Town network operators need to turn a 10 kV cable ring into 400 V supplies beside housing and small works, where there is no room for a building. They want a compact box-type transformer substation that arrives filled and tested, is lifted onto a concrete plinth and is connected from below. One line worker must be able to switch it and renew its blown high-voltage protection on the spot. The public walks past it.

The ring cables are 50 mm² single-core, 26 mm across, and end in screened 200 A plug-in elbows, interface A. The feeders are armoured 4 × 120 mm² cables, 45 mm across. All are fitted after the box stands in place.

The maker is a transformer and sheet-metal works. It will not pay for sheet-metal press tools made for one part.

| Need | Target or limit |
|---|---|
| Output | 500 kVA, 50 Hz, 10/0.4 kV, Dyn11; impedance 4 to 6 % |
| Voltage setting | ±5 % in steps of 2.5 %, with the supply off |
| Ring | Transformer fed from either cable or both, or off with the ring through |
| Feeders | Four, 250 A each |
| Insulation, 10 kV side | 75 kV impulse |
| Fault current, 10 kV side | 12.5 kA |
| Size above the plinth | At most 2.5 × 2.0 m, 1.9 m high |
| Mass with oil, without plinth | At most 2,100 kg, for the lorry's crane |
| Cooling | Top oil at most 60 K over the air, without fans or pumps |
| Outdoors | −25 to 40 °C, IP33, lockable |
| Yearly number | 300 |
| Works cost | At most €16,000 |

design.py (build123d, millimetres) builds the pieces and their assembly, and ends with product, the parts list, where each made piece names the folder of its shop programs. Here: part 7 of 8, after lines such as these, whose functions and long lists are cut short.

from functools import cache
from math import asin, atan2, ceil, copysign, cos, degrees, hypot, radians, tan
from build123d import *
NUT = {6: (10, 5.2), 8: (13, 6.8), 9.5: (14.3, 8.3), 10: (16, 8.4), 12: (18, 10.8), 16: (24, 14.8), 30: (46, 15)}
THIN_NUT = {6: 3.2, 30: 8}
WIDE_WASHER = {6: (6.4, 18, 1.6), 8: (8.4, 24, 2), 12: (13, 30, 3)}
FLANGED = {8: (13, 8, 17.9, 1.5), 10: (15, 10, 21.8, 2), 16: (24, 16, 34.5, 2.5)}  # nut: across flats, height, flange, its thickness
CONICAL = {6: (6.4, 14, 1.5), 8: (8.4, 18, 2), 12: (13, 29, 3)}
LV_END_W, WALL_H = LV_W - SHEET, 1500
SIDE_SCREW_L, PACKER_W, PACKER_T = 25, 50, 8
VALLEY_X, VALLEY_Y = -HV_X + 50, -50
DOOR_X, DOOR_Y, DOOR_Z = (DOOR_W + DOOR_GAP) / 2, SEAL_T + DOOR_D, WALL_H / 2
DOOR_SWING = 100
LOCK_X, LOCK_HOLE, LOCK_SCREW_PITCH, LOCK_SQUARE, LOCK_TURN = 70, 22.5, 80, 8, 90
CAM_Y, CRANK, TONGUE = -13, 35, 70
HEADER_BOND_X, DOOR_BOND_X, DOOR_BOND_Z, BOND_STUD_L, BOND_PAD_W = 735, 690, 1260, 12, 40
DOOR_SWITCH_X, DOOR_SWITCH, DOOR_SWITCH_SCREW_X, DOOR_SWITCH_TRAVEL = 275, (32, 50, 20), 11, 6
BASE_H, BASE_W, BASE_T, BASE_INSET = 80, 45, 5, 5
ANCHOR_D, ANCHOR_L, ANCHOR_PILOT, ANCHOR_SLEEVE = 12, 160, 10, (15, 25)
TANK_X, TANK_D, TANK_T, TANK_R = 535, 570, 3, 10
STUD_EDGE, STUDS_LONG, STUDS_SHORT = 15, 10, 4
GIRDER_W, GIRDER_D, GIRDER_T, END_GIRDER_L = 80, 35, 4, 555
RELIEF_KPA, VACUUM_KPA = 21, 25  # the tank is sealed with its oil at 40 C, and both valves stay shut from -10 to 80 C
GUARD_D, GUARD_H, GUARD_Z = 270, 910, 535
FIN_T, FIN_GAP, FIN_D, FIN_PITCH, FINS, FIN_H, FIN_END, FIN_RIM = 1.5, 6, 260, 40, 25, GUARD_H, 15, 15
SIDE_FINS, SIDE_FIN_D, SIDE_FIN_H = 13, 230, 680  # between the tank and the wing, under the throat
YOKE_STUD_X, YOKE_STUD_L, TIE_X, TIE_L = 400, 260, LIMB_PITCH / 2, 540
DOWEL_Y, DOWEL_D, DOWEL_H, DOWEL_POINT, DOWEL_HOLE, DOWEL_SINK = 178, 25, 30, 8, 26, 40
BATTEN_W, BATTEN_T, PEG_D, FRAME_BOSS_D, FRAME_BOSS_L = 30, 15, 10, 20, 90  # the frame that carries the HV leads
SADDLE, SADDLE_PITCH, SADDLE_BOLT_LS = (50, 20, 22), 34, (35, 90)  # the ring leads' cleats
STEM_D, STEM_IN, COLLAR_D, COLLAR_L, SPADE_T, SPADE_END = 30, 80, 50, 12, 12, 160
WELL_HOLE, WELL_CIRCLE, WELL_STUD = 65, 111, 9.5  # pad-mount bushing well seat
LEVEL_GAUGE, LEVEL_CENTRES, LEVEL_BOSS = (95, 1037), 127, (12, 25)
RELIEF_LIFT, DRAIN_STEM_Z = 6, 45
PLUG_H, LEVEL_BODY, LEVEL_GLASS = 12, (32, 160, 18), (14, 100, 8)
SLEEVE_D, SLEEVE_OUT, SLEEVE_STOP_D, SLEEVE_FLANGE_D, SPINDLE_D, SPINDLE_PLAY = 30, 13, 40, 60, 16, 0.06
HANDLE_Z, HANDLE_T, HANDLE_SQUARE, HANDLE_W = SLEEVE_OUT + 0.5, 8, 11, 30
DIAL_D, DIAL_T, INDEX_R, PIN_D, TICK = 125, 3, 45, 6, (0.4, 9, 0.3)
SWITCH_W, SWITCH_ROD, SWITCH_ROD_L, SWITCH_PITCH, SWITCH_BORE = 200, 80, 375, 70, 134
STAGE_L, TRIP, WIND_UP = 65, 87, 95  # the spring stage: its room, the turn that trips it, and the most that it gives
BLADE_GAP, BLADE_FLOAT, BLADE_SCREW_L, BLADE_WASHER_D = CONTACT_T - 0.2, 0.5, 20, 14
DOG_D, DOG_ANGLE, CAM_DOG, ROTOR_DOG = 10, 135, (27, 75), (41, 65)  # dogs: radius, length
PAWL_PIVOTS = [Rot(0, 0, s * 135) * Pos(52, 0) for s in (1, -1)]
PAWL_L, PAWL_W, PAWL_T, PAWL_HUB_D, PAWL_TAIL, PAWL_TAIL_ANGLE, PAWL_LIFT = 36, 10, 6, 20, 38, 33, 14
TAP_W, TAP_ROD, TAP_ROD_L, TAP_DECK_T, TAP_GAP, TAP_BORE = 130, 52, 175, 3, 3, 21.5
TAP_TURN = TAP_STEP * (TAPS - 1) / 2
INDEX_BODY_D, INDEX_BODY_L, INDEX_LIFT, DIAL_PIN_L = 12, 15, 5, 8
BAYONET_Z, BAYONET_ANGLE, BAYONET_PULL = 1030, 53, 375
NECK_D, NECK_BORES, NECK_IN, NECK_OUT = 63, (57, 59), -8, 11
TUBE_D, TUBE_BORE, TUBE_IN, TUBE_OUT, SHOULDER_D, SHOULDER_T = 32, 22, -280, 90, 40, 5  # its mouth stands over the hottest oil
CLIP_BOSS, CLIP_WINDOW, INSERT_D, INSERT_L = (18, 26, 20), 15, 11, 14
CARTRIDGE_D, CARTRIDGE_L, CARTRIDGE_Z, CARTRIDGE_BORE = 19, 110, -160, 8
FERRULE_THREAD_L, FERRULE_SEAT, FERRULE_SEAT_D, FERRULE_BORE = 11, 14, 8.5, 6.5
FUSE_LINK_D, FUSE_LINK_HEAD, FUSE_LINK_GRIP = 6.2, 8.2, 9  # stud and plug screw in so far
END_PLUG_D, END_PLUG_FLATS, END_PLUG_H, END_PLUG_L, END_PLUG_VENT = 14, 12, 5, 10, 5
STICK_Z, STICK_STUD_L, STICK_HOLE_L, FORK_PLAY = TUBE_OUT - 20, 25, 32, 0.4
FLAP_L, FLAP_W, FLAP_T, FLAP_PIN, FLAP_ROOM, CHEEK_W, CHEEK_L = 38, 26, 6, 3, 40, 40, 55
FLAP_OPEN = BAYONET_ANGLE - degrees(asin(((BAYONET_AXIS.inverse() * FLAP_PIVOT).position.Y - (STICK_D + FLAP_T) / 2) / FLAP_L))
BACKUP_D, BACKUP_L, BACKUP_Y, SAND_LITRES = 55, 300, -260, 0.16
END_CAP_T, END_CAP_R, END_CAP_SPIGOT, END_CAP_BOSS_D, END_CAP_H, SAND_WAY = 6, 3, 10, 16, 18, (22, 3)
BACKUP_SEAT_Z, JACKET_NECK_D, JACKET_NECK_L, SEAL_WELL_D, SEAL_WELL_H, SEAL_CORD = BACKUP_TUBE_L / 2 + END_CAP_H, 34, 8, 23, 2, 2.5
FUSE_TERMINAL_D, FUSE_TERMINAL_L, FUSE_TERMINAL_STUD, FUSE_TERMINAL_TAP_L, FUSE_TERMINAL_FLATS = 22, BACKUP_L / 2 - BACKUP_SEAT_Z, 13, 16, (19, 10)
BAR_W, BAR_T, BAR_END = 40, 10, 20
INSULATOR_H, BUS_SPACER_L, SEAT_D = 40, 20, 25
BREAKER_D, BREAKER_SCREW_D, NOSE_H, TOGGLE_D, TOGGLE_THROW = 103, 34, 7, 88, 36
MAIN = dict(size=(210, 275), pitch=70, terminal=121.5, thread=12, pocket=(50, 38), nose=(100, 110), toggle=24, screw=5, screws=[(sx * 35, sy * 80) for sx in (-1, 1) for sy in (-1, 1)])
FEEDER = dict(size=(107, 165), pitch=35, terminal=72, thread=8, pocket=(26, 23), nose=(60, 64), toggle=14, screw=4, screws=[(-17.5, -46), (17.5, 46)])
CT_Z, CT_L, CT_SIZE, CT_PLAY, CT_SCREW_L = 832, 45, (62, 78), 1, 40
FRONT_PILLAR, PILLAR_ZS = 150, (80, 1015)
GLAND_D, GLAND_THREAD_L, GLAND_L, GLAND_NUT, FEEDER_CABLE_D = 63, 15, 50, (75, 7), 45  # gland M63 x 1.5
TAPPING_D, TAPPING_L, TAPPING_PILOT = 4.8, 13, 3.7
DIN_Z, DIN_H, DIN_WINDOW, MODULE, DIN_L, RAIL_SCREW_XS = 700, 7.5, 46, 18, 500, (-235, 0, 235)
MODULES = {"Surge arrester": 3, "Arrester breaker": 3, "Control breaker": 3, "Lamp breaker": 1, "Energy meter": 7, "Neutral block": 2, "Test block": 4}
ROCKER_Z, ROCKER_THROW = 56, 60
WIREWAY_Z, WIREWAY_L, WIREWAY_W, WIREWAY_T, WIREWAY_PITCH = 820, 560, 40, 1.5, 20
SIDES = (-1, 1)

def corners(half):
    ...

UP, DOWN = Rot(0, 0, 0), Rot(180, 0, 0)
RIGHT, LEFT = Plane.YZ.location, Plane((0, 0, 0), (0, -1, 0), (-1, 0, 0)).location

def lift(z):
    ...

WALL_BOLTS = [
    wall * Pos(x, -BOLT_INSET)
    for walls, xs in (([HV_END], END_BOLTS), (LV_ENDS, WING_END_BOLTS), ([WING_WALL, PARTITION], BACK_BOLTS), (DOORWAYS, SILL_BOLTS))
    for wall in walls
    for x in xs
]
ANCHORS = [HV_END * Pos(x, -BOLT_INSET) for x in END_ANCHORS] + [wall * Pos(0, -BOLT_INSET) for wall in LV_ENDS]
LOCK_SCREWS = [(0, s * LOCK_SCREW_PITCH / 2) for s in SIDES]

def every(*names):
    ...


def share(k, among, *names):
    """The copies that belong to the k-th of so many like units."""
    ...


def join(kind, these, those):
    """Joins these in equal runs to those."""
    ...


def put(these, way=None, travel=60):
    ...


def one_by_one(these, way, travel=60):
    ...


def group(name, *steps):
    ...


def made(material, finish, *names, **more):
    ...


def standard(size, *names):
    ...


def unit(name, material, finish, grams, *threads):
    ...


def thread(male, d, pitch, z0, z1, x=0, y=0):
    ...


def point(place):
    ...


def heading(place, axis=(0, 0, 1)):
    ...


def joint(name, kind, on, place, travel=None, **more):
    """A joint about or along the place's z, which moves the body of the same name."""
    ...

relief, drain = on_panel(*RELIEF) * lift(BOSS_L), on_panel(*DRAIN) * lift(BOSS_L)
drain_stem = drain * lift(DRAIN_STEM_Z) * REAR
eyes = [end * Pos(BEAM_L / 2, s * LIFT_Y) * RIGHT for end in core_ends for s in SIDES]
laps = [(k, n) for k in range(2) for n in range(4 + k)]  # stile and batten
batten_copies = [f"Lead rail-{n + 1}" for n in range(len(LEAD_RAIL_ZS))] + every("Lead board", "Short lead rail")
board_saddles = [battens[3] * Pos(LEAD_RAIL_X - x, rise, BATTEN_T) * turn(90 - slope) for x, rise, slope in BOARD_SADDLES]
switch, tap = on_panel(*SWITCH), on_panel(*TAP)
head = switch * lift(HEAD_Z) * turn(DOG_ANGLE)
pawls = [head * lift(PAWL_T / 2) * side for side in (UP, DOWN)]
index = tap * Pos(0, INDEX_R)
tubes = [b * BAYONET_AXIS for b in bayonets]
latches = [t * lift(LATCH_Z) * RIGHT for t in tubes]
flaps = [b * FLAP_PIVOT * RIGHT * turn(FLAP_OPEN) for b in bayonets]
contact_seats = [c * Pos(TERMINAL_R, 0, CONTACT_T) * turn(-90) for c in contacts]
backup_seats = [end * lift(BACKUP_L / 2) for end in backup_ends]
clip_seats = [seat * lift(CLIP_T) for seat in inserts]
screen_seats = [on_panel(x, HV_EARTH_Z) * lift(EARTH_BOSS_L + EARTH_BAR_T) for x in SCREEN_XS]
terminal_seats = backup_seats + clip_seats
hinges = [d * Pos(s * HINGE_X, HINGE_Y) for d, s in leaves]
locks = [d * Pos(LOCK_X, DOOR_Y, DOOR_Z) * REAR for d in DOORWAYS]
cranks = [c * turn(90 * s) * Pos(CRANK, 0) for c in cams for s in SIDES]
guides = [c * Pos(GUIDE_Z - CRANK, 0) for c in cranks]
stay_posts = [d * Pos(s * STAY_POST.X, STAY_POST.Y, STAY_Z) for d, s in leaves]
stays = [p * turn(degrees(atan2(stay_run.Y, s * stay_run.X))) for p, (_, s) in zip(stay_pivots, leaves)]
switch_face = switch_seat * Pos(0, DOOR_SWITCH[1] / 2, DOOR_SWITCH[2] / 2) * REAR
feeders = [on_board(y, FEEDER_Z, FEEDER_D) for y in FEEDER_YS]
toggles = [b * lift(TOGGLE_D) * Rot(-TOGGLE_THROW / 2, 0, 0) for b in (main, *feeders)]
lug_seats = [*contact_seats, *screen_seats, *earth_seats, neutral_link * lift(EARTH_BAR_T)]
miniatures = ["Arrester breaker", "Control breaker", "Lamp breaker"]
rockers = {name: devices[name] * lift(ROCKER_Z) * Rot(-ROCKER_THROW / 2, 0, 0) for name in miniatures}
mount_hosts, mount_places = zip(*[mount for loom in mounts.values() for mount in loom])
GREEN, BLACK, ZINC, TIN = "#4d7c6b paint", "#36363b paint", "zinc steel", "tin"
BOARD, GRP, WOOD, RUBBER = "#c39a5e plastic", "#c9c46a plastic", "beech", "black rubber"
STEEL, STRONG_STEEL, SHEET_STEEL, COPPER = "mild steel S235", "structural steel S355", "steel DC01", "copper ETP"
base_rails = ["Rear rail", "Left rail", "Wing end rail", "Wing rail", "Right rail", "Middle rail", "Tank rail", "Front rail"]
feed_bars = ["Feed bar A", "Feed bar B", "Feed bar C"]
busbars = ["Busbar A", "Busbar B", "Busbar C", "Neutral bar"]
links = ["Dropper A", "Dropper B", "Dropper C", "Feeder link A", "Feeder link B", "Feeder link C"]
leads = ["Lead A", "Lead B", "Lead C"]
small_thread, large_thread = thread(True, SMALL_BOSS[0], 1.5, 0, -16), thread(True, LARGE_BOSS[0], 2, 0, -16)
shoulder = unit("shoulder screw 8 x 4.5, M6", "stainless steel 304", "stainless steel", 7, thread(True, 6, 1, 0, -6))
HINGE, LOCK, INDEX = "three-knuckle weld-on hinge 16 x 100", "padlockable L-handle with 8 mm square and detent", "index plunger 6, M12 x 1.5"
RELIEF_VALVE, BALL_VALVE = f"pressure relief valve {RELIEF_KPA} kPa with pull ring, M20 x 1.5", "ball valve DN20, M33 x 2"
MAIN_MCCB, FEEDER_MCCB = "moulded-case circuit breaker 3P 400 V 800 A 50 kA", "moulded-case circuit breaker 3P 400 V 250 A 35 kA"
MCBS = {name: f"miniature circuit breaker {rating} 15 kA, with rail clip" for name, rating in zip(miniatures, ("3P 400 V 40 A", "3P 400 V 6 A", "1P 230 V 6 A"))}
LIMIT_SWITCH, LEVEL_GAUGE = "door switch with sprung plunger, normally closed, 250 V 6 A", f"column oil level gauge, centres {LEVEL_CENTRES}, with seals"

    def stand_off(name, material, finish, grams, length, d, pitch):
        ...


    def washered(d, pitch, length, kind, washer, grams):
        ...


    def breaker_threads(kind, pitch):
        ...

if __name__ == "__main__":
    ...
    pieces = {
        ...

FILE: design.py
        **made(STEEL, ZINC, "Earth strap", "Bushing clamp", "Lock cam", "Lock rod", "Door stay", "Switch sleeve", "Switch frame", "Tap frame", "Ring post"),
        **made(STEEL, "red paint", "Switch handle", "Tap handle"),
        **made(STRONG_STEEL, "#8a4a34 paint", "Clamp beam", "Lifting bar"),
        **made(STEEL, "#8a4a34 paint", "Beam gusset", "Frame boss", "Core foot", "Core stay"),
        **made("steel C45", "blackened steel", "Switch rotor", "Latch head"),
        **made("alloy steel 42CrMo4", "blackened steel", "Latch ring", "Latch pawl", "Pawl pin"),
        **made("spring steel", "steel", "Drive spring", "Blade spring", "Pawl spring", "Shoe spring"),
        **made("galvanised steel DX51D", ZINC, "Main plate", "Feeder plate", "Control plate", "Meter plate", "Inner cover", "Feeder hood", "HV gland plate", "LV gland plate"),
        **made("grain-oriented electrical steel", "#70757c paint", "Yoke", "Outer limb", "Middle limb"),
        **made("copper winding", "copper", "LV coil", "HV coil"),
        **made("insulation winding", BOARD, "Core tube", "Barrier", "LV duct mat", "Main duct mat", "HV duct mat"),
        **made("pressboard", BOARD, "Phase barrier", "Duct strip", "Yoke pad", "Foot pad"),
        **made("laminated pressboard", BOARD, "End ring"),
        **made("densified wood", WOOD, "Coil block", "Lead post", "Post strap", "Lead bridge", "Lead stile", "Lead rail", "Short lead rail"),
        **made("densified wood", WOOD, "Lead comb", "Lead saddle", "Saddle block"),
        **made("phenolic laminate", "#6b4423 plastic", "Fuse cradle", "Fuse cap"),
        **made(COPPER, "copper", "Start riser", "Finish riser", *leads, "Star lead"),
        **made(COPPER, "silver", "Bushing rod", "Fixed contact", "Switch blade", "Sprung blade", "Tap shoe"),
        **made("phosphor bronze", "silver", "Bayonet contact"),
        **made(COPPER, TIN, "LV stem", *feed_bars, "Neutral feed", *busbars, *links, "Main spacer", "Feeder spacer", "HV earth bar", "LV earth bar"),
        **made(COPPER, TIN, "Core earth strip", "Neutral link", "Earth spacer"),
        **made("brass C360", "brass", "Switch spindle", "Tap stud", "Blade washer", "Bayonet neck"),
        **made("brass C360", TIN, "Nut plate"),
        **made("porcelain", "#5b2f1c plastic", "Outer porcelain", "Inner porcelain"),
        **made("cast epoxy", "#8c3a26 plastic", "HV bushing", "Bayonet housing"),
        **made("cast epoxy", "#d8cfae plastic", "Backup jacket"),
        **made("ceramic steatite", "white plastic", "Element former"),
        **made("fine silver", "silver", "Fuse element"),
        **made("G10 laminate", GRP, "Switch deck", "Switch end plate", "Shaft collar", "Switch shaft", "Tap deck", "Tap arm", "Tap coupling", "Lead board"),
        **made("pultruded GRP", GRP, "Tap shaft", "Bayonet flap"),
        **made("filament-wound GRP", GRP, "Long switch spacer", "Switch spacer", "Short tap spacer", "Tap spacer", "Cartridge tube"),
        **made("porcelain", "white plastic", "Backup tube"),
        **made("pultruded GRP", GRP, "Fuse carrier", threads=[thread(False, 10, 1.5, STICK_Z, STICK_Z - STICK_STUD_L), thread(False, 10, 1.5, CARTRIDGE_Z, CARTRIDGE_Z + STICK_STUD_L)]),
        **made("brass C360", "brass", "Carrier head", threads=[thread(True, 10, 1.5, STICK_Z - STICK_STUD_L, STICK_Z)]),
        **made("brass C360", "silver", "Cartridge ferrule", threads=[thread(False, 10, 1.5, 0, FERRULE_THREAD_L)]),
        **made("brass C360", "brass", "Cartridge plug", threads=[thread(True, 10, 1.5, -END_PLUG_L, 0)]),
        **made("brass C360", "brass", "Backup end cap", threads=[thread(False, 10, 1.5, END_CAP_H, SAND_WAY[1])]),
        **made("brass C360", "brass", "Backup terminal", threads=[thread(True, 10, 1.5, -FUSE_TERMINAL_STUD, 0), thread(False, 8, 1.25, FUSE_TERMINAL_L, FUSE_TERMINAL_L - FUSE_TERMINAL_TAP_L)]),
        **made("rubber NBR", RUBBER, "Lid gasket", "Porcelain gasket", "Stem gasket", "Bushing gasket", "Sleeve gasket", "Bayonet gasket", "Fuse bung"),
        **made("foam", RUBBER, "Throat seal"),
        **standard("ISO4017 M6x12", "Handle bolt", "Cam bolt"),
        **standard("ISO4017 M8x16", "Main plate bolt", "Feeder plate bolt", "Gear plate bolt", "LV earth bolt", "Stand bolt"),
        **standard("ISO4017 M8x20", "HV earth bolt", "Insulator bolt", "Neutral bolt"),
        **standard("ISO4017 M8x30", "Stile bolt"),
        **standard("ISO4017 M8x50", "Cleat bolt"),
        **standard("ISO4017 M8x60", "Cap bolt", "Brace bolt"),
        **standard("ISO4017 M10x40", "Riser bolt"),
        **standard("ISO4017 M12x20", "Strap bolt", "Foot bolt"),
        **standard("ISO4017 M12x25", "Core earth bolt"),
        **standard("ISO4017 M12x30", "Main bolt"),
        **standard("ISO4017 M12x55", "Post bolt"),
        **standard("ISO4017 M12x60", "Dropper bolt"),
        **standard("ISO4017 M12x70", "Cradle bolt"),
        **standard("ISO4017 M16x45", "Core stay bolt"),
        **standard("ISO7045 M4x8", "Rail screw", "Lamp screw"),
        **standard("ISO7045 M4x25", "Door switch screw"),
        **standard("ISO7045 M4x40", "Feeder screw", "Bar clamp screw"),
        **standard("ISO7045 M5x8", "Lock screw"),
        **standard("ISO7045 M5x40", "Main screw"),
        **standard("ISO7045 M6x12", "Contact screw", "Cover screw"),
        **standard("ISO4032 M6", "Cover nut", "Bond nut"),
        **standard("ISO4032 M8", "Guard nut", "Side nut", "Brace nut", "Insulator nut"),
        **standard("ISO4032 M10", "Riser nut", "Rod nut"),
        **standard("ISO4032 M12", "Tie nut", "Cradle nut", "Dropper nut", "Beam nut"),
        **standard("ISO4032 M16", "Yoke nut"),
        **standard("ISO4035 M6", "Tap stud nut", "Tap lead nut"),
        **standard("ISO7089 M6", "Bond washer"),
        **standard("ISO7089 M8", "Brace washer"),
        **standard("ISO7089 M10", "Riser washer", "Rod washer"),
        **standard("ISO7089 M12", "Strap washer", "Cradle washer", "Beam washer"),
        **standard("ISO7089 M16", "Yoke washer"),
        **standard(f"ROD M12x{TIE_L}", "Tie rod"),
        **standard(f"ROD M16x{YOKE_STUD_L}", "Yoke stud"),
        **standard("STUD M6x16", "Cover stud"),
        **standard("CLINCH M6", "Roof nut"),
        **standard(f"TAPPING {TAPPING_D}x{TAPPING_L}", "Gland plate screw"),
        **standard("ISO2338 5x20", "Latch pin"),
        **standard(f"ISO2338 {FLAP_PIN}x{CHEEK_W}", "Flap pin"),
        **standard(f"ISO2338 {DOG_D}x{ROTOR_DOG[1]}", "Rotor dog"),
        **standard(f"ISO2338 {DOG_D}x{CAM_DOG[1]}", "Cam dog"),
        **standard("ORING 12x2", "Spindle O-ring"),
        **standard(f"ORING {END_CAP_BOSS_D}x{SEAL_CORD}", "Backup O-ring"),
        **dict.fromkeys(["Handle washer", "Cam washer"], unit("wide washer ISO 7093, 6", "stainless steel 304", "stainless steel", 3)),
        **dict.fromkeys(["Tie washer", "Main washer", "Dropper washer"], unit("conical spring washer DIN 6796, 12", "spring steel", ZINC, 12)),
        **dict.fromkeys(["Crank screw", "Guide screw", "Bracket screw", "Post screw"], shoulder),
        "Blade screw": unit(f"shoulder screw 8 x {BLADE_SCREW_L}, M6", "stainless steel 304", "stainless steel", 13, thread(True, 6, 1, 0, -6)),
        "Side screw": {"bought": f"ISO7380 M8x{SIDE_SCREW_L}", "finish": "stainless steel"},
        **dict.fromkeys(["Side nut", "Lug nut"], unit("hexagon flange nut DIN 6923 M8", STEEL, ZINC, 7, thread(False, 8, 1.25, 0, FLANGED[8][1]))),
        "Wall bolt": washered(8, 1.25, 16, "wide", WIDE_WASHER, 18),
        **dict.fromkeys(["Roof bolt", "Throat bolt"], washered(6, 1, 16, "wide", WIDE_WASHER, 9)),
        "Supply bolt": washered(6, 1, 12, "conical spring", CONICAL, 7),
        **dict.fromkeys(["Feeder bolt", "Return bolt"], washered(8, 1.25, 20, "conical spring", CONICAL, 16)),
        "Link bolt": washered(8, 1.25, 40, "conical spring", CONICAL, 23),
        "Spade bolt": washered(12, 1.75, 40, "conical spring", CONICAL, 62),
        "Terminal bolt": washered(8, 1.25, 12, "conical spring", CONICAL, 13),
        "Lug bolt": washered(8, 1.25, 25, "conical spring", CONICAL, 18),
        "Wall lug bolt": washered(12, 1.75, 25, "wide", WIDE_WASHER, 50),
        "Core stay nut": unit("hexagon flange nut DIN 6923 M16", "bolt steel 23MnB4", ZINC, 45, thread(False, 16, 2, 0, FLANGED[16][1])),
        "Sleeve nut": unit("brass lock nut M30 x 2", "brass C360", "brass", 75, thread(False, SLEEVE_D, 2, 0, THIN_NUT[SLEEVE_D])),
        **{name: unit(f"insulating hexagon bolt M6 x {n}", "G10 laminate", GRP, n // 15, thread(True, 6, 1, 0, -n)) for name, n in zip(("Saddle bolt", "Block bolt"), SADDLE_BOLT_LS)},
        **dict.fromkeys(["Stem nut", "Lead nut"], unit("thin brass nut M30 x 2", "brass C360", "brass", 140, thread(False, STEM_D, 2, 0, NUT[STEM_D][1]))),
        "Bond stud": unit("weld stud M6 x 12", STEEL, "copper", 3, thread(True, 6, 1, BOND_STUD_L, 1)),
        "Anchor": unit("washer-head concrete screw 12 x 160", STEEL, ZINC, 169, thread(True, ANCHOR_D, -8, -BASE_H, WIDE_WASHER[ANCHOR_D][2] - ANCHOR_L)),
        "Lid stud": unit("weld stud M10 x 25", STEEL, GREEN, 14, thread(True, 10, 1.5, 25, 2)),
        "Lid nut": unit("hexagon flange nut DIN 6923 M10", STEEL, ZINC, 11, thread(False, 10, 1.5, 0, FLANGED[10][1])),
        "Guard stud": unit("weld stud M8 x 12", STEEL, GREEN, 4, thread(True, 8, 1.25, 12, 1)),
        "Bushing stud": unit("weld stud 3/8-16 x 25", "stainless steel 304", "stainless steel", 13, thread(True, WELL_STUD, 1.59, 25, 2)),
        "Bushing nut": unit("hexagon nut 3/8-16", "brass C360", "brass", 7, thread(False, WELL_STUD, 1.59, 0, NUT[WELL_STUD][1])),
        "Dial pin": unit(f"weld pin {PIN_D} x {DIAL_PIN_L}", "stainless steel 304", "stainless steel", 2),
        "Switch rod": unit(f"threaded GRP rod M10 x {SWITCH_ROD_L}", "pultruded GRP", GRP, 43, thread(True, 10, 1.5, 0, -SWITCH_ROD_L)),
        "Tap rod": unit(f"threaded GRP rod M10 x {TAP_ROD_L}", "pultruded GRP", GRP, 23, thread(True, 10, 1.5, 0, -TAP_ROD_L)),
        "HV grommet": unit("cable grommet 40", "rubber EPDM", RUBBER, 9),
        "Gland": unit("cable gland M63 x 1.5", "PA6", "grey plastic", 150, thread(True, GLAND_D, 1.5, 0, -GLAND_THREAD_L)),
        "Gland nut": unit("lock nut M63 x 1.5", "PA6", "grey plastic", 15, thread(False, GLAND_D, 1.5, 0, GLAND_NUT[1])),
        "Bayonet nut": unit("brass lock nut M63 x 1.5", "brass C360", "brass", 105, thread(False, NECK_D, 1.5, 0, GLAND_NUT[1])),
        "Terminal insert": unit("knurled cast-in insert M8 x 14", "brass C360", "brass", 4, thread(False, 8, 1.25, 0, -INSERT_L)),
        "Batten dowel": unit(f"beech dowel {PEG_D} x {2 * BATTEN_T}", "beech", WOOD, 1.7),
        **dict.fromkeys(["Switch rod nut", "Tap rod nut"], unit("insulating hexagon nut M10", "G10 laminate", GRP, 3, thread(False, 10, 1.5, 0, NUT[10][1]))),
        "Cable lug": unit("narrow-palm compression lug 120 mm2, M8", COPPER, TIN, 65),
        "Door seal": unit("self-adhesive EPDM sponge strip 15 x 4.5, 5.9 m", "foam", RUBBER, 60),
        "Meeting seal": unit("self-adhesive EPDM sponge strip 15 x 10", "foam", RUBBER, 30),
        "Hinge pin": unit(HINGE, STEEL, GREEN, 135),
        "Hinge socket": unit(HINGE, STEEL, GREEN, 45),
        "Lock case": unit(LOCK, "zinc", "chrome", 260, *[thread(False, 5, 0.8, 0, 8, *p) for p in LOCK_SCREWS]),
        "Lock handle": unit(LOCK, "zinc", "chrome", 220, thread(False, 6, 1, CAM_Y - DOOR_Y, CAM_Y - DOOR_Y + 14)),
        "Elbow": unit("screened elbow connector, cone A, 12 kV 200 A", "rubber EPDM", RUBBER, 850),
        "Elbow bail": unit("hold-down bail for elbow connector A", "stainless steel 304", "stainless steel", 40) | {"flexible": True},
        "Flexible": unit("laminated copper expansion connector 40 x 10, 800 A, NEMA two-hole palm", COPPER, TIN, 670),
        "Lead braid": unit("flat copper braid 300 mm2 with pressed ends 50 x 8, 800 A", COPPER, "copper", 520),
        "Contact band": unit("louvre contact band for a 7.9 pin, 250 A, 12 leaves of 5 N", "beryllium copper", "silver", 0.6) | {"flexible": True},
        "Cable cleat": unit("cable cleat 26", "PA6-GF30", "black plastic", 90),
        "Fuse link": unit("bayonet fuse link 15.5 kV 50 A 2.5 kA", "PTFE", "white plastic", 12),
        "Cartridge stud": unit(f"brass stud M10 x {FUSE_LINK_GRIP + STICK_STUD_L}", "brass C360", "brass", 19, thread(True, 10, 1.5, 0, FUSE_LINK_GRIP + STICK_STUD_L)),
        "Thermometer": unit("dial thermometer 80, 0 to 120 C, M20 x 1.5", "stainless steel 304", "stainless steel", 300, small_thread),
        "Pressure gauge": unit("pressure gauge 63, -70 to 70 kPa, M20 x 1.5", "stainless steel 304", "stainless steel", 200, small_thread),
        "Oil level gauge": unit(LEVEL_GAUGE, "aluminium 6061", "aluminium", 150),
        "Oil level glass": unit(LEVEL_GAUGE, "glass", "clear", 25),
        "Level bolt": unit("hollow bolt M12 x 35 with seal", "brass C360", "brass", 40, thread(True, LEVEL_BOSS[0], 1.75, -LEVEL_BODY[2], -35)),
        "Filler plug": unit("hexagon plug M33 x 2 with seal", "brass C360", "brass", 240, large_thread),
        "Relief valve": unit(RELIEF_VALVE, "brass C360", "brass", 170, small_thread),
        "Relief poppet": unit(RELIEF_VALVE, "stainless steel 304", "stainless steel", 20),
        "Vacuum valve": unit(f"vacuum relief valve -{VACUUM_KPA} kPa with silica gel cartridge, M20 x 1.5", "aluminium 6061", "aluminium", 300, small_thread),
        "Drain valve": unit(BALL_VALVE, "brass CW617N", "brass", 520, large_thread),
        "Drain lever": unit(BALL_VALVE, "stainless steel 304", "red paint", 130),

        "Index body": unit(INDEX, "stainless steel 303", "stainless steel", 22, thread(True, INDEX_BODY_D, 1.5, HANDLE_Z + HANDLE_T, HANDLE_Z + HANDLE_T - INDEX_BODY_L)),
        "Index pin": unit(INDEX, "stainless steel 303", "black plastic", 18),
        "Main breaker": unit(MAIN_MCCB, "BMC", "#d5d5d0 plastic", 9400, *breaker_threads(MAIN, 1.75)),
        "Main toggle": unit(MAIN_MCCB, "PA6-GF30 V0", "black plastic", 40),
        "Feeder breaker": unit(FEEDER_MCCB, "BMC", "#d5d5d0 plastic", 1900, *breaker_threads(FEEDER, 1.25)),
        "Feeder toggle": unit(FEEDER_MCCB, "PA6-GF30 V0", "black plastic", 15),
        "Current transformer": unit("current transformer 800/5 A for bar 40 x 10, with bar clamp", "PC V0", "black plastic", 350, thread(False, 4, 0.7, CT_SIZE[1] / 2, (BAR_T + CT_PLAY) / 2)),
        "Bar insulator": stand_off("stand-off insulator 1 kV, 40 high, M8", "BMC", "#a02a20 plastic", 85, INSULATOR_H, 8, 1.25),
        "Neutral insulator": stand_off("stand-off insulator 660 V, 25 high, M8", "BMC", "#a02a20 plastic", 40, SEAT_D, 8, 1.25),
        "Cover pillar": stand_off("hexagon spacer 13 x 150, M8 and M6", STEEL, ZINC, 172, FRONT_PILLAR, 6, 1),
        "DIN rail": unit(f"DIN rail 35 x 7.5, {DIN_L} long", "galvanised steel DX51D", ZINC, 175),
        "Rail stop": unit("end stop with rail clip", "PA6 V0", "grey plastic", 8),
        "Wiring duct": unit(f"slotted wiring duct 40 x 40, {WIREWAY_L} long", "PVC", "grey plastic", 110),
        "Duct lid": unit(f"snap lid for wiring duct 40, {WIREWAY_L} long", "PVC", "grey plastic", 60),
        "Tie mount": unit("self-adhesive cable tie mount 28 x 28", "PA6", "white plastic", 2),
        **{name: unit(MCBS[name], "PA6 V0", "white plastic", 110 * MODULES[name]) for name in miniatures},
        **{name.replace("breaker", "toggle"): unit(MCBS[name], "PA6 V0", "#1f4fa0 plastic", 2 * MODULES[name]) for name in miniatures},
        "Comb busbar": unit("insulated comb busbar 3P 400 V 63 A, 7 pins", COPPER, "grey plastic", 45),
        "Surge arrester": unit("surge arrester 3P 385 V 40 kA, with rail clip", "PA6 V0", "white plastic", 320),
        "Neutral block": unit("neutral distribution block 500 V 80 A, with rail clip", "PA6 V0", "#3a78c8 plastic", 70),
        "Test block": unit("shorting test terminal block for three current transformers 500 V 10 A, with rail clip", "PC V0", "grey plastic", 180),
        "Lamp": unit("LED cabinet lamp 230 V 5 W, class II, with terminals for a door switch", "PC V0", "white plastic", 140),
        "Door switch": unit(LIMIT_SWITCH, "PA6-GF30 V0", "black plastic", 45),
        "Door plunger": unit(LIMIT_SWITCH, "acetal (POM)", "red plastic", 3),
        "Energy meter": unit("three-phase energy meter 400 V 5 A 2 W, with rail clip", "PC V0", "white plastic", 450),
        "Ammeter": unit("panel ammeter 96, 800/5 A, with snap clips", "PC V0", "black plastic", 220),
        "Voltmeter": unit("panel voltmeter 96, 500 V, with snap clips", "PC V0", "black plastic", 220),
    }

    # Bodies and joints: everything is worked by hand or with a hot stick, so there are no drives.
    cabinets = ["HV", "LV"]
    doors = [f"{c} {leaf} door" for c in cabinets for leaf in ("plain", "lock")]
    rods = [f"{c} {end} rod" for c in cabinets for end in ("lower", "upper")]
    fuses = [f"fuse {phase}" for phase in "ABC"]
    catches = ["forward pawl", "backward pawl"]
    breakers = ["main breaker"] + [f"feeder {k + 1}" for k in range(len(feeders))]
    leaf_copies = [copy for pair in zip(every("Plain door"), every("Lock door")) for copy in pair]
    cases, levers = every("Main breaker", "Feeder breaker"), every("Main toggle", "Feeder toggle")
    spindle_set = ("Switch spindle", "Spindle O-ring", "Handle washer", "Handle bolt")
    cartridge_set = ("Cartridge ferrule", "Cartridge tube", "Cartridge plug")
    bodies = {
        "station": every("Plinth"),
        "load switch": share(0, 2, *spindle_set) + every("Switch rotor", "Rotor dog", "Drive spring", "Switch handle"),
        "blades": every("Latch head", "Pawl pin", "Pawl spring", "Cam dog", "Switch shaft", "Switch blade", "Sprung blade", "Blade washer", "Blade spring", "Blade screw", "Shaft collar"),
        **{name: [copy] for name, copy in zip(catches, every("Latch pawl"))},
        "tap changer": share(1, 2, *spindle_set) + every("Tap shaft", "Tap coupling", "Tap arm", "Tap shoe", "Shoe spring", "Tap handle", "Index body"),
        "index pin": every("Index pin"),
        "relief": every("Relief poppet"),
        "drain": every("Drain lever"),
        "door switch": every("Door plunger"),
    }
    joints = [
        joint("load switch", "hinge", "station", switch, holds_by=["Latch pawl-1", "Latch ring-1"]),
        joint("blades", "hinge", "load switch", head, [-WIND_UP, WIND_UP]),
        *[joint(name, "hinge", "blades", pawl * PAWL_PIVOTS[0], [0, PAWL_LIFT]) for name, pawl in zip(catches, pawls)],
        joint("tap changer", "hinge", "station", tap, [-TAP_TURN, TAP_TURN], after={"index pin": INDEX_LIFT}, holds_by=every("Index pin", "Tap dial")),
        joint("index pin", "slide", "tap changer", index, [0, INDEX_LIFT], holds_by=every("Index body", "Index pin")),
        joint("relief", "slide", "station", relief, [0, RELIEF_LIFT], holds_by=every("Relief valve", "Relief poppet")),
        joint("drain", "hinge", "station", drain_stem, [0, 90], holds_by=every("Drain valve", "Drain lever")),
        joint("door switch", "slide", "station", switch_face, [0, DOOR_SWITCH_TRAVEL]),
    ]
    stops = [{"joint": "tap changer", "at": s * TAP_TURN, "between": ["Index body-1", pin]} for s, pin in zip(SIDES, every("Dial pin"))]
    stops += [{"joint": "blades", "at": s * WIND_UP, "between": ["Cam dog-1", "Switch rotor-1"]} for s in SIDES]
    loops = []
    for k, door in enumerate(doors):
        c, locking = divmod(k, 2)
        own = ("Lock case", "Lock screw", "Rod guide", "Guide screw") if locking else ("Meeting strip", "Lock striker", "Meeting seal")
        first = {f"{cabinets[c]} handle": LOCK_TURN} | ({} if locking else {doors[k + 1]: DOOR_SWING})
        bodies[door] = [leaf_copies[k]] + share(k, 4, "Door stiffener", "Hinge socket", "Stay bracket", "Bracket screw", "Bond pad") + share(c, 2, *own)
        bodies[door] += share(4 + k, 8, "Bond stud", "Bond washer", "Bond nut")
        bodies[f"{door} stay"] = share(k, 4, "Door stay")
        joints.append(joint(door, "hinge", "station", hinges[k] * lift(DOOR_Z) * (DOWN if locking else UP), [0, DOOR_SWING], after=first))
        joints.append(joint(f"{door} stay", "hinge", door, stays[k]))
        loops.append({"between": [f"{door} stay", "station"], "type": "slot", "at": point(stay_posts[k]), "axis": [0, 0, 1], "along": heading(stays[k], (1, 0, 0))})
        stops.append({"joint": door, "at": DOOR_SWING, "between": share(k, 4, "Door stay", "Post screw")})
    for c, cabinet in enumerate(cabinets):
        bodies[f"{cabinet} handle"] = share(c, 2, "Lock handle", "Lock cam", "Cam washer", "Cam bolt", "Crank screw")
        joints.append(joint(f"{cabinet} handle", "hinge", f"{cabinet} lock door", locks[c], [0, LOCK_TURN], holds_by=share(c, 2, "Lock case", "Lock handle")))
    for k, name in enumerate(rods):
        cabinet = cabinets[k // 2]
        bodies[name] = share(k, 4, "Lock rod")
        joints.append(joint(name, "hinge", f"{cabinet} handle", cranks[k]))
        loops.append({"between": [name, f"{cabinet} lock door"], "type": "slot", "at": point(guides[k]), "axis": heading(guides[k]), "along": heading(guides[k], (1, 0, 0))})
    hv_open = {"HV handle": LOCK_TURN, "HV lock door": DOOR_SWING, "HV plain door": DOOR_SWING}
    for k, fuse in enumerate(fuses):
        bodies[fuse] = share(k, 3, "Fuse carrier", "Carrier head", "Fuse bung", "Latch pin", "Cartridge stud", "Fuse link", *cartridge_set)
        bodies[f"{fuse} flap"] = share(k, 3, "Bayonet flap")
        bodies[f"{fuse} latch"] = share(k, 3, "Fuse latch")
        joints.append(joint(fuse, "turn-slide", "station", tubes[k], {"slide": [0, BAYONET_PULL], "turn": [0, 90]}, after=hv_open | {f"{fuse} latch": 90}, comes_out=True, holds_by="hand"))
        joints.append(joint(f"{fuse} latch", "hinge", fuse, latches[k] * DOWN, [0, 90], holds_by="hand"))
        joints.append(joint(f"{fuse} flap", "hinge", "station", flaps[k], [-round(FLAP_OPEN, 1), 3]))
    for name, case, lever, toggle in zip(breakers, cases, levers, toggles):
        bodies[name] = [lever]
        joints.append(joint(name, "hinge", "station", toggle * RIGHT, [0, TOGGLE_THROW], holds_by=[case, lever]))
    for name in miniatures:
        bodies[name.lower()] = every(name.replace("breaker", "toggle"))
        joints.append(joint(name.lower(), "hinge", "station", rockers[name] * RIGHT, [0, ROCKER_THROW], holds_by=every(name) + bodies[name.lower()]))

    # Joins: MIG welds, but for studs, screens, doublers, strikers, stiffeners and the feeder hood (resistance welds); solder is a silver braze; glue is varnish on core and coils, and epoxy on shafts and pins.
    panel, shell = every("Tank panel"), every("Tank shell")
    panel_fittings = every("Small boss", "Large boss", "Level boss", "Earth boss", "Stand boss", "Drip tray", "Cable rail", "Bushing ring", "Switch dial", "Tap dial")
    hv_roof_nuts = [copy for copy, place in zip(every("Roof nut"), WALL_BOLTS) if place.position.X > VALLEY_X]
    lv_roof_nuts = [copy for copy in every("Roof nut") if copy not in hv_roof_nuts]
    seams = [
        ("Rear rail", "Left rail"), ("Left rail", "Wing end rail"), ("Wing end rail", "Wing rail"), ("Wing rail", "Rear rail"),
        ("Rear rail", "Right rail"), ("Right rail", "Middle rail"), ("Middle rail", "Wing rail"), ("Tank rail", "Middle rail"),
        ("Base corner", "Front rail"), ("Base corner", "Tank rail"), ("Front rail", "Wing rail"), ("Bearer", "Front rail"), ("Bearer", "Middle rail"),
        ("HV floor", "Middle rail"), ("HV floor", "Rear rail"), ("LV floor", "Left rail"), ("LV floor", "Wing rail"),
        ("Tank floor", "Front rail"), ("Tank floor", "Tank rail"), ("Tank panel", "Middle rail"),
        ("Tank shell", "Tank floor"), ("Tank panel", "Tank floor"), ("Tank shell", "Tank panel"), ("Locating pin", "Tank floor"),
        ("Pocket wrap", "Tank shell"), ("Pocket wrap", "Tank panel"), ("Pocket cheek", "Pocket wrap"), ("Pocket cheek", "Tank shell"),
        ("Guard stud", "Guard bar"), ("Bushing stud", "Bushing ring"), ("Dial pin", "Tap dial"),
        ("Fin tie", "Fin wall"), ("Lifting hook", "Hook pad"), ("Lid lug", "Tank lid"), ("Lid rib", "Tank lid"), ("Ring post", "Switch frame"),
        ("Fin stay", "Fin wall"), ("Solid fin", "Fin wall"), ("Side fin stay", "Side fin wall"), ("Side fin tie", "Side fin wall"), ("Feeder hood", "Inner cover"),
        ("Throat half", "Throat flange"), ("Long pocket strip", "Pocket cheek"), ("Short pocket strip", "Pocket wrap"),
        ("Wing wall", "Partition"), ("Meeting strip", "Plain door"), ("Rod guide", "Lock door"), ("Short rim bar", "Long rim bar"),
        ("HV roof", "LV roof"), ("HV gable", "HV roof"), ("LV gable", "LV roof"), ("HV ceiling", "HV roof"), ("LV ceiling", "LV roof"),
        ("Long gasket stop", "Long rim bar"), ("Short gasket stop", "Short rim bar"), ("Earth riser", "Wing rail"), ("Lock striker", "Meeting strip"),
    ]
    cast_in = {"Bushing rod": "HV bushing", "Bayonet neck": "Bayonet housing", "Terminal insert": "Bayonet housing", "Backup tube": "Backup jacket", "Backup end cap": "Backup jacket"}
    joins = [
        *[pair for a, b in seams for pair in join("weld", every(a), every(b))],
        *join("weld", every("Anchor sleeve"), every("Right rail", "Right rail", "Wing end rail", "Rear rail")),
        *join("weld", every("Earth pad"), every("Middle rail", "Front rail")),
        *join("weld", panel_fittings + every("Panel rib", "Panel bar", "End girder", "Key pin", "Short pocket strip"), panel),
        *[pair for beam in ("Panel rib-3", "Long rim bar-2") for pair in join("weld", every("Panel bar"), [beam])],
        *join("weld", every("End rib"), every("Panel rib")[:2]),
        *join("weld", ["Front girder-1", "End girder-1"], every("Tank floor")),
        *join("weld", every("End girder")[2:], ["Front girder-2"]),
        [*every("Throat half"), "weld"],
        *join("weld", every("End girder", "Front girder", "Side fin wall", "Long pocket strip"), shell),
        *[weld for tie in every("Fin tie") for weld in join("weld", every("Solid fin"), [tie])],
        *join("weld", every("End rib", "Short rim bar", "Fin wall", "Hook pad", "Bushing plate", "Throat half", "Wall lug", "Guard bar"), shell),
        *join("weld", every("Long rim bar"), shell + panel),
        *join("weld", every("Lid stud")[: 2 * STUDS_LONG], every("Long rim bar")),
        *join("weld", every("Lid stud")[2 * STUDS_LONG :], every("Short rim bar")),
        *join("weld", every("Switch frame", "Tap frame"), every("Switch sleeve")),
        *join("weld", every("LV end wall"), every("Wing wall", "Partition")),
        *join("weld", every("Upright"), ["Wing wall-1", "Partition-1", "Partition-1"]),
        *join("weld", every("Upright")[1:], every("Loom rail")),
        *join("weld", every("Louvre screen"), every("HV end wall", "HV end wall", "LV end wall")),
        *join("weld", every("Door rail"), ["Door jamb-1", "LV end wall-1"] * 2),
        *join("weld", every("Door rail"), ["HV end wall-1", "LV end wall-2"] * 2),
        *join("weld", every("Door jamb"), every("Partition")),
        *[pair for name in ("Hinge pin", "Hinge doubler") for pair in join("weld", every(name), every("Door jamb", "HV end wall", "LV end wall"))],
        *join("weld", every("Sill knee"), share(0, 2, "Door rail")),
        *join("weld", every("Stay post"), every("Sill knee")),
        *join("weld", every("Frame boss"), every("Clamp beam")[::2]),
        *join("weld", every("Beam gusset"), every("Clamp beam")),
        *join("weld", every("Lifting bar"), share(1, 2, "Clamp beam")),
        *join("weld", every("Wall lug"), ["End girder-4", "End girder-3"]),
        *join("weld", share(0, 2, "Bond stud"), share(1, 2, "Door rail")),
        *join("weld", share(1, 2, "Bond stud"), every("Bond pad")),
        *join("weld", every("Lamp rail"), ["Door rail-4"]),
        *[pair for name in ("Hinge socket", "Door stiffener", "Stay bracket", "Bond pad") for pair in join("weld", every(name), leaf_copies)],
        *join("weld", every("Start riser"), every("LV coil")),
        *join("weld", every("Finish riser"), every("LV coil")),
        *join("solder", every("Start riser"), every("Star lead")),
        *join("solder", every("Finish riser"), every(*leads)),
        *join("solder", every("Lead braid"), every(*leads, "Star lead")),
        *join("solder", every("Core earth strip"), ["Yoke-2"]),
        *join("solder", every("Nut plate"), every("LV stem")),
        *join("solder", every("Flexible"), every(*feed_bars, "Neutral feed")),
        *[[cap, ribbon, "solder"] for k in range(3) for cap in share(k, 3, "Backup end cap") for ribbon in share(k, 3, "Fuse element")],
        *join("glue", every("Core tube", "LV duct mat", "Main duct mat"), every("LV coil") * 3),
        *join("glue", every("Main duct mat", "HV coil"), every("Barrier") * 2),
        *join("glue", every("HV duct mat"), every("HV coil")),
        *join("glue", every("Duct strip"), every("Phase barrier")),
        *join("glue", every("Duct strip"), every("HV coil")[:2] + every("HV coil")[1:]),
        *join("glue", every("Coil block"), every("End ring")),
        *join("glue", every("End ring"), every("HV coil", "HV coil")),
        *join("glue", every("Yoke pad"), every("Clamp beam")),
        *[pair for yoke in every("Yoke") for pair in join("glue", every("Outer limb", "Middle limb"), [yoke])],
        *[[batten_copies[n], f"Lead stile-{k + 1}", "glue"] for k, n in laps],
        *[[dowel, wood, "glue"] for dowel, (k, n) in zip(every("Batten dowel"), laps) for wood in (f"Lead stile-{k + 1}", batten_copies[n])],
        *join("glue", every("Shaft collar", "Latch head"), every("Switch shaft")),
        *join("glue", every("Tap arm", "Tap coupling"), every("Tap shaft")),
        *join("glue", every(*leads[:2], "Star lead"), every("Lead comb")),
        *join("glue", every("Flap pin"), every("Bayonet housing")),
        *join("glue", every("Fuse bung"), every("Carrier head")),
        *join("glue", every("Cartridge ferrule"), every("Cartridge tube")),
        *join("glue", every("Backup end cap") * 2, every("Backup tube", "Element former")),
        *join("glue", every("Lid gasket"), every("Long rim bar")),
        *join("glue", every("Door seal"), share(0, 2, "Door rail")),
        *join("glue", every("Meeting seal"), every("Meeting strip")),
        *join("glue", every("Throat seal"), every("Wing wall")),
        *join("glue", every("Tie mount"), mount_hosts),
        *[[casting, insert, kind] for name, resin in cast_in.items() for insert, casting, kind in join("overmould", every(name), every(resin))],
        *join("press", hv_roof_nuts, every("HV ceiling")),
        *join("press", lv_roof_nuts, every("LV ceiling")),
        *join("press", every("Cover stud"), every("Lid cover")),
        *join("press", every("Latch pin"), every("Carrier head")),
        *join("press", every("Rotor dog"), every("Switch rotor")),
        *join("press", every("Cam dog", "Pawl pin"), every("Latch head")),
        *join("press", every("Elbow"), every("HV bushing")),
        *join("snap", every("Elbow bail"), every("Bushing clamp")),
        *join("snap", every("Contact band"), every("Bushing rod")),
        *join("snap", every("HV grommet"), every("HV gland plate")),
        *join("snap", every(*MODULES, "Rail stop"), every("DIN rail")),
        *join("snap", every("Ammeter", "Voltmeter"), every("Meter plate")),
        *join("snap", every("Duct lid"), every("Wiring duct")),
        *join("clamp", every(*miniatures), every("Comb busbar")),
        *join("clamp", every("Fuse cap"), every("Backup jacket")),
    ]

    # Order of assembly; each way is the side from which the pieces come.
    ABOVE, BELOW, BEHIND, BEFORE, EAST, WEST = (0, 0, 1), (0, 0, -1), (0, 1, 0), (0, -1, 0), (1, 0, 0), (-1, 0, 0)
    SLANT = Vector(heading(tubes[0]))

    def along(these, *moves):
        return {"put": these, "path": [list(move) for move in moves]}

    def wound(these):
        return [put([copy]) | {"in_place": "wound"} for copy in these]

    base_steps = [
        put(every(base_rails[0])),
        *one_by_one(every(*base_rails[1:]), ABOVE, 100),
        *[put([copy], heading(place, (0, -1, 0))) for copy, place in zip(every("Anchor sleeve"), ANCHORS)],
        put(every("Earth riser"), WEST),
        put(every("Base corner", "Bearer", "HV floor", "LV floor"), ABOVE, 100),
        put(every("Earth pad"), BEFORE),
    ]
    tank_steps = [
        group("fins", put(every("Fin wall")), put(every("Fin stay"), BEHIND, FIN_D), put(every("Solid fin"), BEFORE, GUARD_D)),
        group("side fins", put(every("Side fin wall")), put(every("Side fin stay"), EAST, SIDE_FIN_D)),
        group(
            "panel",
            put(panel),
            *[put(every(name), BEFORE) for name in ("Panel rib", "Panel bar", "Key pin")],
            put(panel_fittings, BEHIND),
            put(every("Bushing stud", "Dial pin"), BEHIND),
        ),
        group(
            "shell",
            put(shell),
            put(every("End rib", "End girder"), BEHIND, TANK_D),
            put(every("Wall lug"), ABOVE, 100),
            put(every("Front girder"), BEHIND, TANK_D),
            put(["@side fins"], WEST),
            put(every("Side fin tie"), WEST),
            put(share(0, 2, "Hook pad") + every("Bushing plate"), WEST),
            put(share(1, 2, "Hook pad"), EAST),
            put(share(0, 2, "Lifting hook"), WEST),
            put(share(1, 2, "Lifting hook"), EAST),
            *one_by_one(every("Throat half", "Throat flange"), WEST),
            put(["@fins"], BEFORE),
            put(every("Guard bar"), BEFORE),
            put(every("Fin tie", "Guard stud"), BEFORE),
        ),
        put(every("Tank floor"), ABOVE),
        put(every("Locating pin"), ABOVE),
        put(["@panel"], ABOVE),
        put(["@shell"], BEFORE, 40),
        put(every("Pocket wrap"), EAST, 300),
        put(every("Pocket cheek"), BEFORE),
        put(every("Long pocket strip", "Short pocket strip"), EAST),
        put(every("Long rim bar"), ABOVE, 400),
        put(every("Short rim bar"), ABOVE, 400),
        put(every("Long gasket stop", "Short gasket stop"), ABOVE),
        put(every("Lid stud"), ABOVE),
    ]

    def clamp_yoke(k):
        """Pads, beams, studs and nuts of the lower (0) or upper (1) yoke."""
        ways = list(enumerate((BEHIND, BEFORE), 2 * k))
        return [
            put(share(k, 2, "Yoke pad"), ABOVE, 200),
            *one_by_one([f"@beam {2 * k + 1}", f"@beam {2 * k + 2}"], ABOVE, 200),
            put(share(k, 2, "Yoke stud"), BEHIND, YOKE_STUD_L),
            *[put(share(n, 4, name), way) for name in ("Yoke washer", "Yoke nut") for n, way in ways],
        ]

    def terminal_steps(seats, travel=20):
        return [put([f"Terminal bolt-{terminal_seats.index(seat) + 1}"], heading(seat), travel) for seat in seats]

    def lug_copies(name, seats):
        return [f"{name}-{lug_seats.index(seat) + 1}" for seat in seats]

    def beam_group(k):
        upper, lv_side = divmod(k, 2)
        steps = [put(share(k, 4, "Clamp beam"))]
        if not lv_side:
            steps.append(put(share(upper, 2, "Frame boss"), BEHIND))
        steps.append(put(share(k, 4, "Beam gusset"), BEFORE if lv_side else BEHIND))
        if upper:
            steps.append(put(share(lv_side, 2, "Lifting bar"), ABOVE, 120))
        return group(f"beam {k + 1}", *steps)

    brace_ways = [way for s in SIDES for way in ([(-28 * s, 0, 0), (0, -37, 0), (0, 0, -30), (0, -100, 0)], [(0, 0, 100)])]
    active_steps = [
        *[beam_group(k) for k in range(4)],
        group("lead frame", put(every("Lead board")), put(every("Lead stile"), BEFORE), put(every("Lead rail", "Short lead rail"), BEHIND), put(every("Batten dowel"), BEFORE)),
        *[
            group(
                f"coil {k + 1}",
                put(share(k, 3, "Core tube")),
                put(share(k, 3, "Start riser"), BEFORE),
                *wound(share(k, 3, "LV coil", "LV duct mat")),
                put(share(k, 3, "Finish riser"), BEFORE),
                *wound(share(k, 3, "Main duct mat", "Barrier", "HV coil", "HV duct mat")),
            )
            for k in range(3)
        ],
        *[group(f"phase barrier {k + 1}", put(share(k, 2, "Phase barrier")), put(share(2 * k, 4, "Duct strip"), WEST), put(share(2 * k + 1, 4, "Duct strip"), EAST)) for k in range(2)],
        *[
            group(
                f"backup fuse {k + 1}",
                put(share(k, 3, "Element former")),
                put(share(k, 3, "Fuse element"), BEHIND, BACKUP_L),
                put(share(2 * k, 6, "Backup end cap"), BEFORE),
                *one_by_one(share(k, 3, "Backup tube") + share(2 * k + 1, 6, "Backup end cap"), BEHIND, BACKUP_L),
                put(share(k, 3, "Backup jacket")) | {"in_place": "poured"},
                *[put([copy], way) for name in ("Backup O-ring", "Backup terminal") for copy, way in zip(share(k, 3, name), (BEFORE, BEHIND))],
            )
            for k in range(3)
        ],
        group(
            "active part",
            put(["Yoke-1"]),
            put(every("Outer limb", "Middle limb"), ABOVE, 200),
            *clamp_yoke(0),
            put(every("Foot pad"), BELOW),
            put(every("Core foot"), BELOW),
            *[along(every("Foot bolt")[k::2], (0, 0, 25), (0, 100 * s, 0)) for k, s in enumerate(SIDES)],
            put(share(0, 2, "Coil block"), ABOVE),
            put(share(0, 2, "End ring"), ABOVE, 600),
            *one_by_one([f"@coil {k + 1}" for k in range(3)], ABOVE, 600),
            *one_by_one([f"@phase barrier {k + 1}" for k in range(2)], ABOVE, 600),
            put(share(1, 2, "End ring"), ABOVE, 300),
            put(["Yoke-2"], ABOVE, 300),
            put(share(1, 2, "Coil block"), ABOVE, 200),
            *clamp_yoke(1),
            put(every("Core earth strip"), ABOVE, 100),
            put(every("Tie rod"), ABOVE, 650),
            *[along(share(k, 4, name), (0, 0, sz * 30), (0, -sy * 100, 0)) for name in ("Tie washer", "Tie nut") for k, (sz, sy) in enumerate(corners(1))],
            put(every("Star lead"), ABOVE, 300),
            put(every("Lead post", "Lead bridge"), ABOVE, 120),
            put(every("Beam washer"), ABOVE),
            put(every("Post bolt", "Core earth bolt"), ABOVE),
            *[along([copy], (0, 0, -20), (x, 0, -50), (0, y, 0)) for copy, (x, y) in zip(every("Beam nut"), ((35, -150), (-35, -150), (0, -150), (0, 150), (45, -150)))],
            *one_by_one(every(*leads), BEFORE, 400),
            put(every("Lead braid"), ABOVE, 300),
            put(every("Lead comb"), ABOVE, 450),
            *[put(these, BEFORE, 80) for these in (every("Post strap"), share(0, 2, "Brace washer"), every("Brace bolt"))],
            *[along([copy], (0, 23, 0), *way) for these in (share(1, 2, "Brace washer"), every("Brace nut")) for copy, way in zip(these, brace_ways)],
            *[put(every(name), ABOVE, 100) for name in ("Fuse cradle", "Cradle washer", "Cradle bolt")],
            *one_by_one([f"@backup fuse {k + 1}" for k in range(3)], ABOVE, 100),
            *[put(every(name), ABOVE, 100) for name in ("Fuse cap", "Cap bolt")],
            along(every("Cradle nut"), (0, 0, -15), (0, 100, 0)),
            *terminal_steps(backup_seats),
            put(["@lead frame"], BEHIND),
            put(every("Saddle block"), ABOVE, 100),
            put(every("Stile bolt"), BEHIND),
            put(every("Lead saddle")[: len(board_saddles)], BEHIND),
            put(every("Saddle bolt"), BEHIND),
            *[put(these, ABOVE, 120) for these in (every("Lead saddle")[len(board_saddles) :], every("Block bolt"))],
        ),
    ]

    def spindle_steps(k, frame_copy, *welded):
        return [
            put(share(k, 2, "Switch sleeve")),
            put([frame_copy], BEFORE),
            *one_by_one(welded, BEFORE),
            put(share(k, 2, "Sleeve gasket"), BEHIND),
        ]

    def spindle_group(k):
        return group(f"spindle {k + 1}", put(share(k, 2, "Switch spindle")), *one_by_one(share(k, 2, "Spindle O-ring"), BEHIND))

    tap_spacers = [every("Short tap spacer"), share(0, 2, "Tap spacer"), share(1, 2, "Tap spacer")]
    tap_steps = [
        spindle_group(1),
        *[group(f"tap deck {k + 1}", put(share(k, 3, "Tap deck")), put(share(k, 3, "Tap stud"), BEHIND), *[put(share(k, 3, name), BEFORE) for name in ("Tap stud nut", "Tap lead nut")]) for k in range(3)],
        group(
            "tap changer",
            *spindle_steps(1, "Tap frame-1"),
            put(["@spindle 2"], BEFORE),
            put(every("Tap rod"), BEFORE),
            put(share(0, 2, "Tap rod nut"), BEHIND),
            *one_by_one(every("Tap coupling", "Tap shaft"), BEFORE),
            *[put(these, BEFORE, 160) for k in range(3) for these in (share(k, 3, "Tap arm"), share(k, 3, "Shoe spring"), share(k, 3, "Tap shoe"), tap_spacers[k], [f"@tap deck {k + 1}"])],
            put(share(1, 2, "Tap rod nut"), BEFORE),
        ),
    ]

    def pole_stack(k):
        front, back = every("Shaft collar")[2 * k : 2 * k + 2]
        spacers = every("Long switch spacer", "Switch spacer")[4 * k : 4 * k + 4]
        twin = [share(k, 3, name) for name in ("Blade washer", "Sprung blade", "Blade spring", "Blade screw")]
        return [front], share(k, 3, "Switch blade"), spacers, [f"@switch deck {k + 1}"], *twin, [back]

    switch_steps = [
        spindle_group(0),
        *[
            group(
                f"switch deck {k + 1}",
                put(share(k, 3, "Switch deck")),
                put(share(k, 3, "Fixed contact"), BEHIND),
                put(share(k, 3, "Contact screw"), BEFORE),
                *[put(lug_copies(name, contact_seats[3 * k : 3 * k + 3]), way) for name, way in (("Lug bolt", BEHIND), ("Lug nut", BEFORE))],
            )
            for k in range(3)
        ],
        group("rotor", put(every("Switch rotor")), *one_by_one(every("Rotor dog", "Drive spring"), BEFORE)),
        group(
            "latch",
            put(every("Latch head")),
            *[put(every(name), BEHIND) for name in ("Cam dog", "Latch pawl", "Pawl pin", "Pawl spring")],
            put(every("Switch shaft"), BEFORE),
        ),
        group(
            "load switch",
            *spindle_steps(0, "Switch frame-1", *every("Ring post")),
            put(["@spindle 1"], BEFORE),
            *one_by_one(["@rotor", "Latch ring-1", "@latch"], BEFORE, 100),
            put(every("Switch rod"), BEFORE),
            put(share(0, 2, "Switch rod nut"), BEHIND),
            *[put(these, BEFORE, SWITCH_ROD_L) for k in range(3) for these in pole_stack(k)],
            put(share(2, 3, "Switch spacer") + every("Shaft collar")[-1:], BEFORE, 100),
            put(every("Switch end plate"), BEFORE),
            put(share(1, 2, "Switch rod nut"), BEFORE),
        ),
        along(["@load switch"], (0, -85, 0), (0, 0, 800)),
        put(every("Sleeve nut"), BEHIND),
        put(every("Switch handle", "Tap handle"), BEHIND),
        put(every("Handle washer"), BEHIND),
        put(every("Handle bolt"), BEHIND),
        put(every("Index body", "Index pin"), BEHIND),
    ]
    hv_bushing_steps = [
        *[group(f"bushing {k + 1}", put(share(k, 6, "Bushing rod")), put(share(k, 6, "HV bushing"), BEHIND, 220), put(share(k, 6, "Contact band"), BEHIND)) for k in range(6)],
        put(every("Bushing gasket"), BEHIND),
        *one_by_one([f"@bushing {k + 1}" for k in range(6)], BEHIND, 140),
        put(every("Bushing clamp"), BEHIND, 120),
        put(every("Bushing nut"), BEHIND),
        *[along(every(name), (0, -26, 0), (0, 0, 20), (0, 18, 0), (0, 0, 600)) for name in ("Rod washer", "Rod nut")],
    ]
    # The tap changer is wired on the bench and rides down over the upper beam; it is then slid into its pocket, and the slack is lashed.
    tanking_steps = [
        put(share(0, 2, "Porcelain gasket"), WEST, 300),
        put(every("Outer porcelain"), WEST, 300),
        *[along(these, (GIRDER_D + 10, 0, 0), (0, 0, 320)) for these in (share(1, 2, "Porcelain gasket"), every("Inner porcelain"))],
        along(["@active part"], (0, 0, DOWEL_H + 3), (-4, GIRDER_D, 0), (0, 0, WALL_H)),
        along(["@tap changer"], (0, -25.5, 0), (-150, 0, 0), (0, 0, 60), (-20, 0, 0), (0, -48, 0), (-40, 0, 0), (0, 0, 800)),
        put(every("Stem gasket"), WEST, 300),
        along(every("Stem nut"), (0, 0, 58), (40, 0, 0), (0, 0, 260)),
        *[group(f"stem {k + 1}", put(share(k, 4, "LV stem")), put(share(k, 4, "Nut plate"), BELOW)) for k in range(4)],
        *one_by_one([f"@stem {k + 1}" for k in range(4)], WEST, 360),
        along(every("Lead nut"), (19.5, 0, 0), (0, 0, 300)),
        *[put(every(name), ABOVE, 200) for name in ("Core stay", "Wall lug bolt")],
        *[along([copy], heading(eye, (0, 0, -60)), (0, 0, 200)) for copy, eye in zip(every("Core stay bolt"), eyes)],
        *[along([copy], heading(eye, (0, 0, 24)), (0, -200 - eye.position.Y, 0), (0, 0, 200)) for copy, eye in zip(every("Core stay nut"), eyes)],
    ]
    fuse_steps = [
        *[
            group(
                f"holder {k + 1}",
                put(share(k, 3, "Bayonet neck", "Terminal insert")),
                put(share(k, 3, "Bayonet housing"), EAST, 100),
                *[put([copy], heading(seat)) for copy, seat in zip(share(k, 3, "Bayonet contact"), clip_seats[2 * k :])],
                *terminal_steps(clip_seats[2 * k : 2 * k + 2]),
            )
            for k in range(3)
        ],
        put(every("Bayonet gasket"), BEFORE),
        *[along([f"@holder {k + 1}"], (0, -15, 0), SLANT * -(TUBE_OUT + 16), (0, -50, 0), (0, 0, 700)) for k in range(3)],
        along(every("Bayonet nut"), (0, 11.5, 0), (0, 0, 6), SLANT * (TUBE_OUT + 24)),
        *[
            group(
                f"cartridge {k + 1}",
                put(share(2 * k + 1, 6, "Cartridge ferrule")),
                *one_by_one(share(k, 3, "Cartridge tube") + share(2 * k, 6, "Cartridge ferrule") + share(k, 3, "Fuse link"), tuple(SLANT), CARTRIDGE_L),
            )
            for k in range(3)
        ],
        *[
            group(
                f"carrier {k + 1}",
                put(share(k, 3, "Carrier head")),
                *one_by_one([*share(k, 3, "Fuse bung", "Fuse carrier", "Cartridge stud"), f"@cartridge {k + 1}", *share(k, 3, "Cartridge plug")], tuple(-SLANT)),
            )
            for k in range(3)
        ],
        *one_by_one([f"@carrier {k + 1}" for k in range(3)], tuple(SLANT), BAYONET_PULL),
        along(every("Bayonet flap"), (0, 0, 50), (0, -60, 0), (0, 0, 200)),
        along(every("Flap pin"), (-70, 0, 0), (0, -60, 0), (0, 0, 200)),
        put(every("Fuse latch"), heading(tubes[0], (0, -1, 0)), 25),
        put(every("Latch pin"), EAST),
    ]
    closing_steps = [
        put(every("Oil level gauge", "Oil level glass"), BEHIND),
        put(every("Level bolt", "Filler plug"), BEHIND),
        put(every("Relief valve", "Relief poppet"), BEHIND),
        put(every("Drain valve", "Drain lever"), BEHIND),
        put(every("Thermometer", "Pressure gauge", "Vacuum valve"), BEHIND, 140),
        put(every("Lid gasket"), ABOVE, 400),
        group("lid", put(every("Tank lid")), put(every("Lid lug", "Lid rib"), ABOVE)),
        put(["@lid"], ABOVE, 400),
        put(every("Lid nut"), ABOVE),
        group("cover", put(every("Lid cover")), put(every("Cover stud"), BEFORE)),
        along(["@cover"], (0, -20, 0), (0, 0, 400)),
        put(every("Cover nut"), BEHIND),
        put(every("HV earth bar", "Cable cleat"), BEHIND),
        put(every("HV earth bolt", "Cleat bolt"), BEHIND),
        put(lug_copies("Lug bolt", screen_seats), BEHIND),
        along(lug_copies("Lug nut", screen_seats), (0, -20, 0), (0, 0, 40), (0, 200, 0)),
        *[put(every(name), BEHIND) for name in ("Parking stand", "Stand bolt")],
    ]
    walls = [Vector(heading(place, (0, -1, 0))) for place in WALL_BOLTS[::2]]
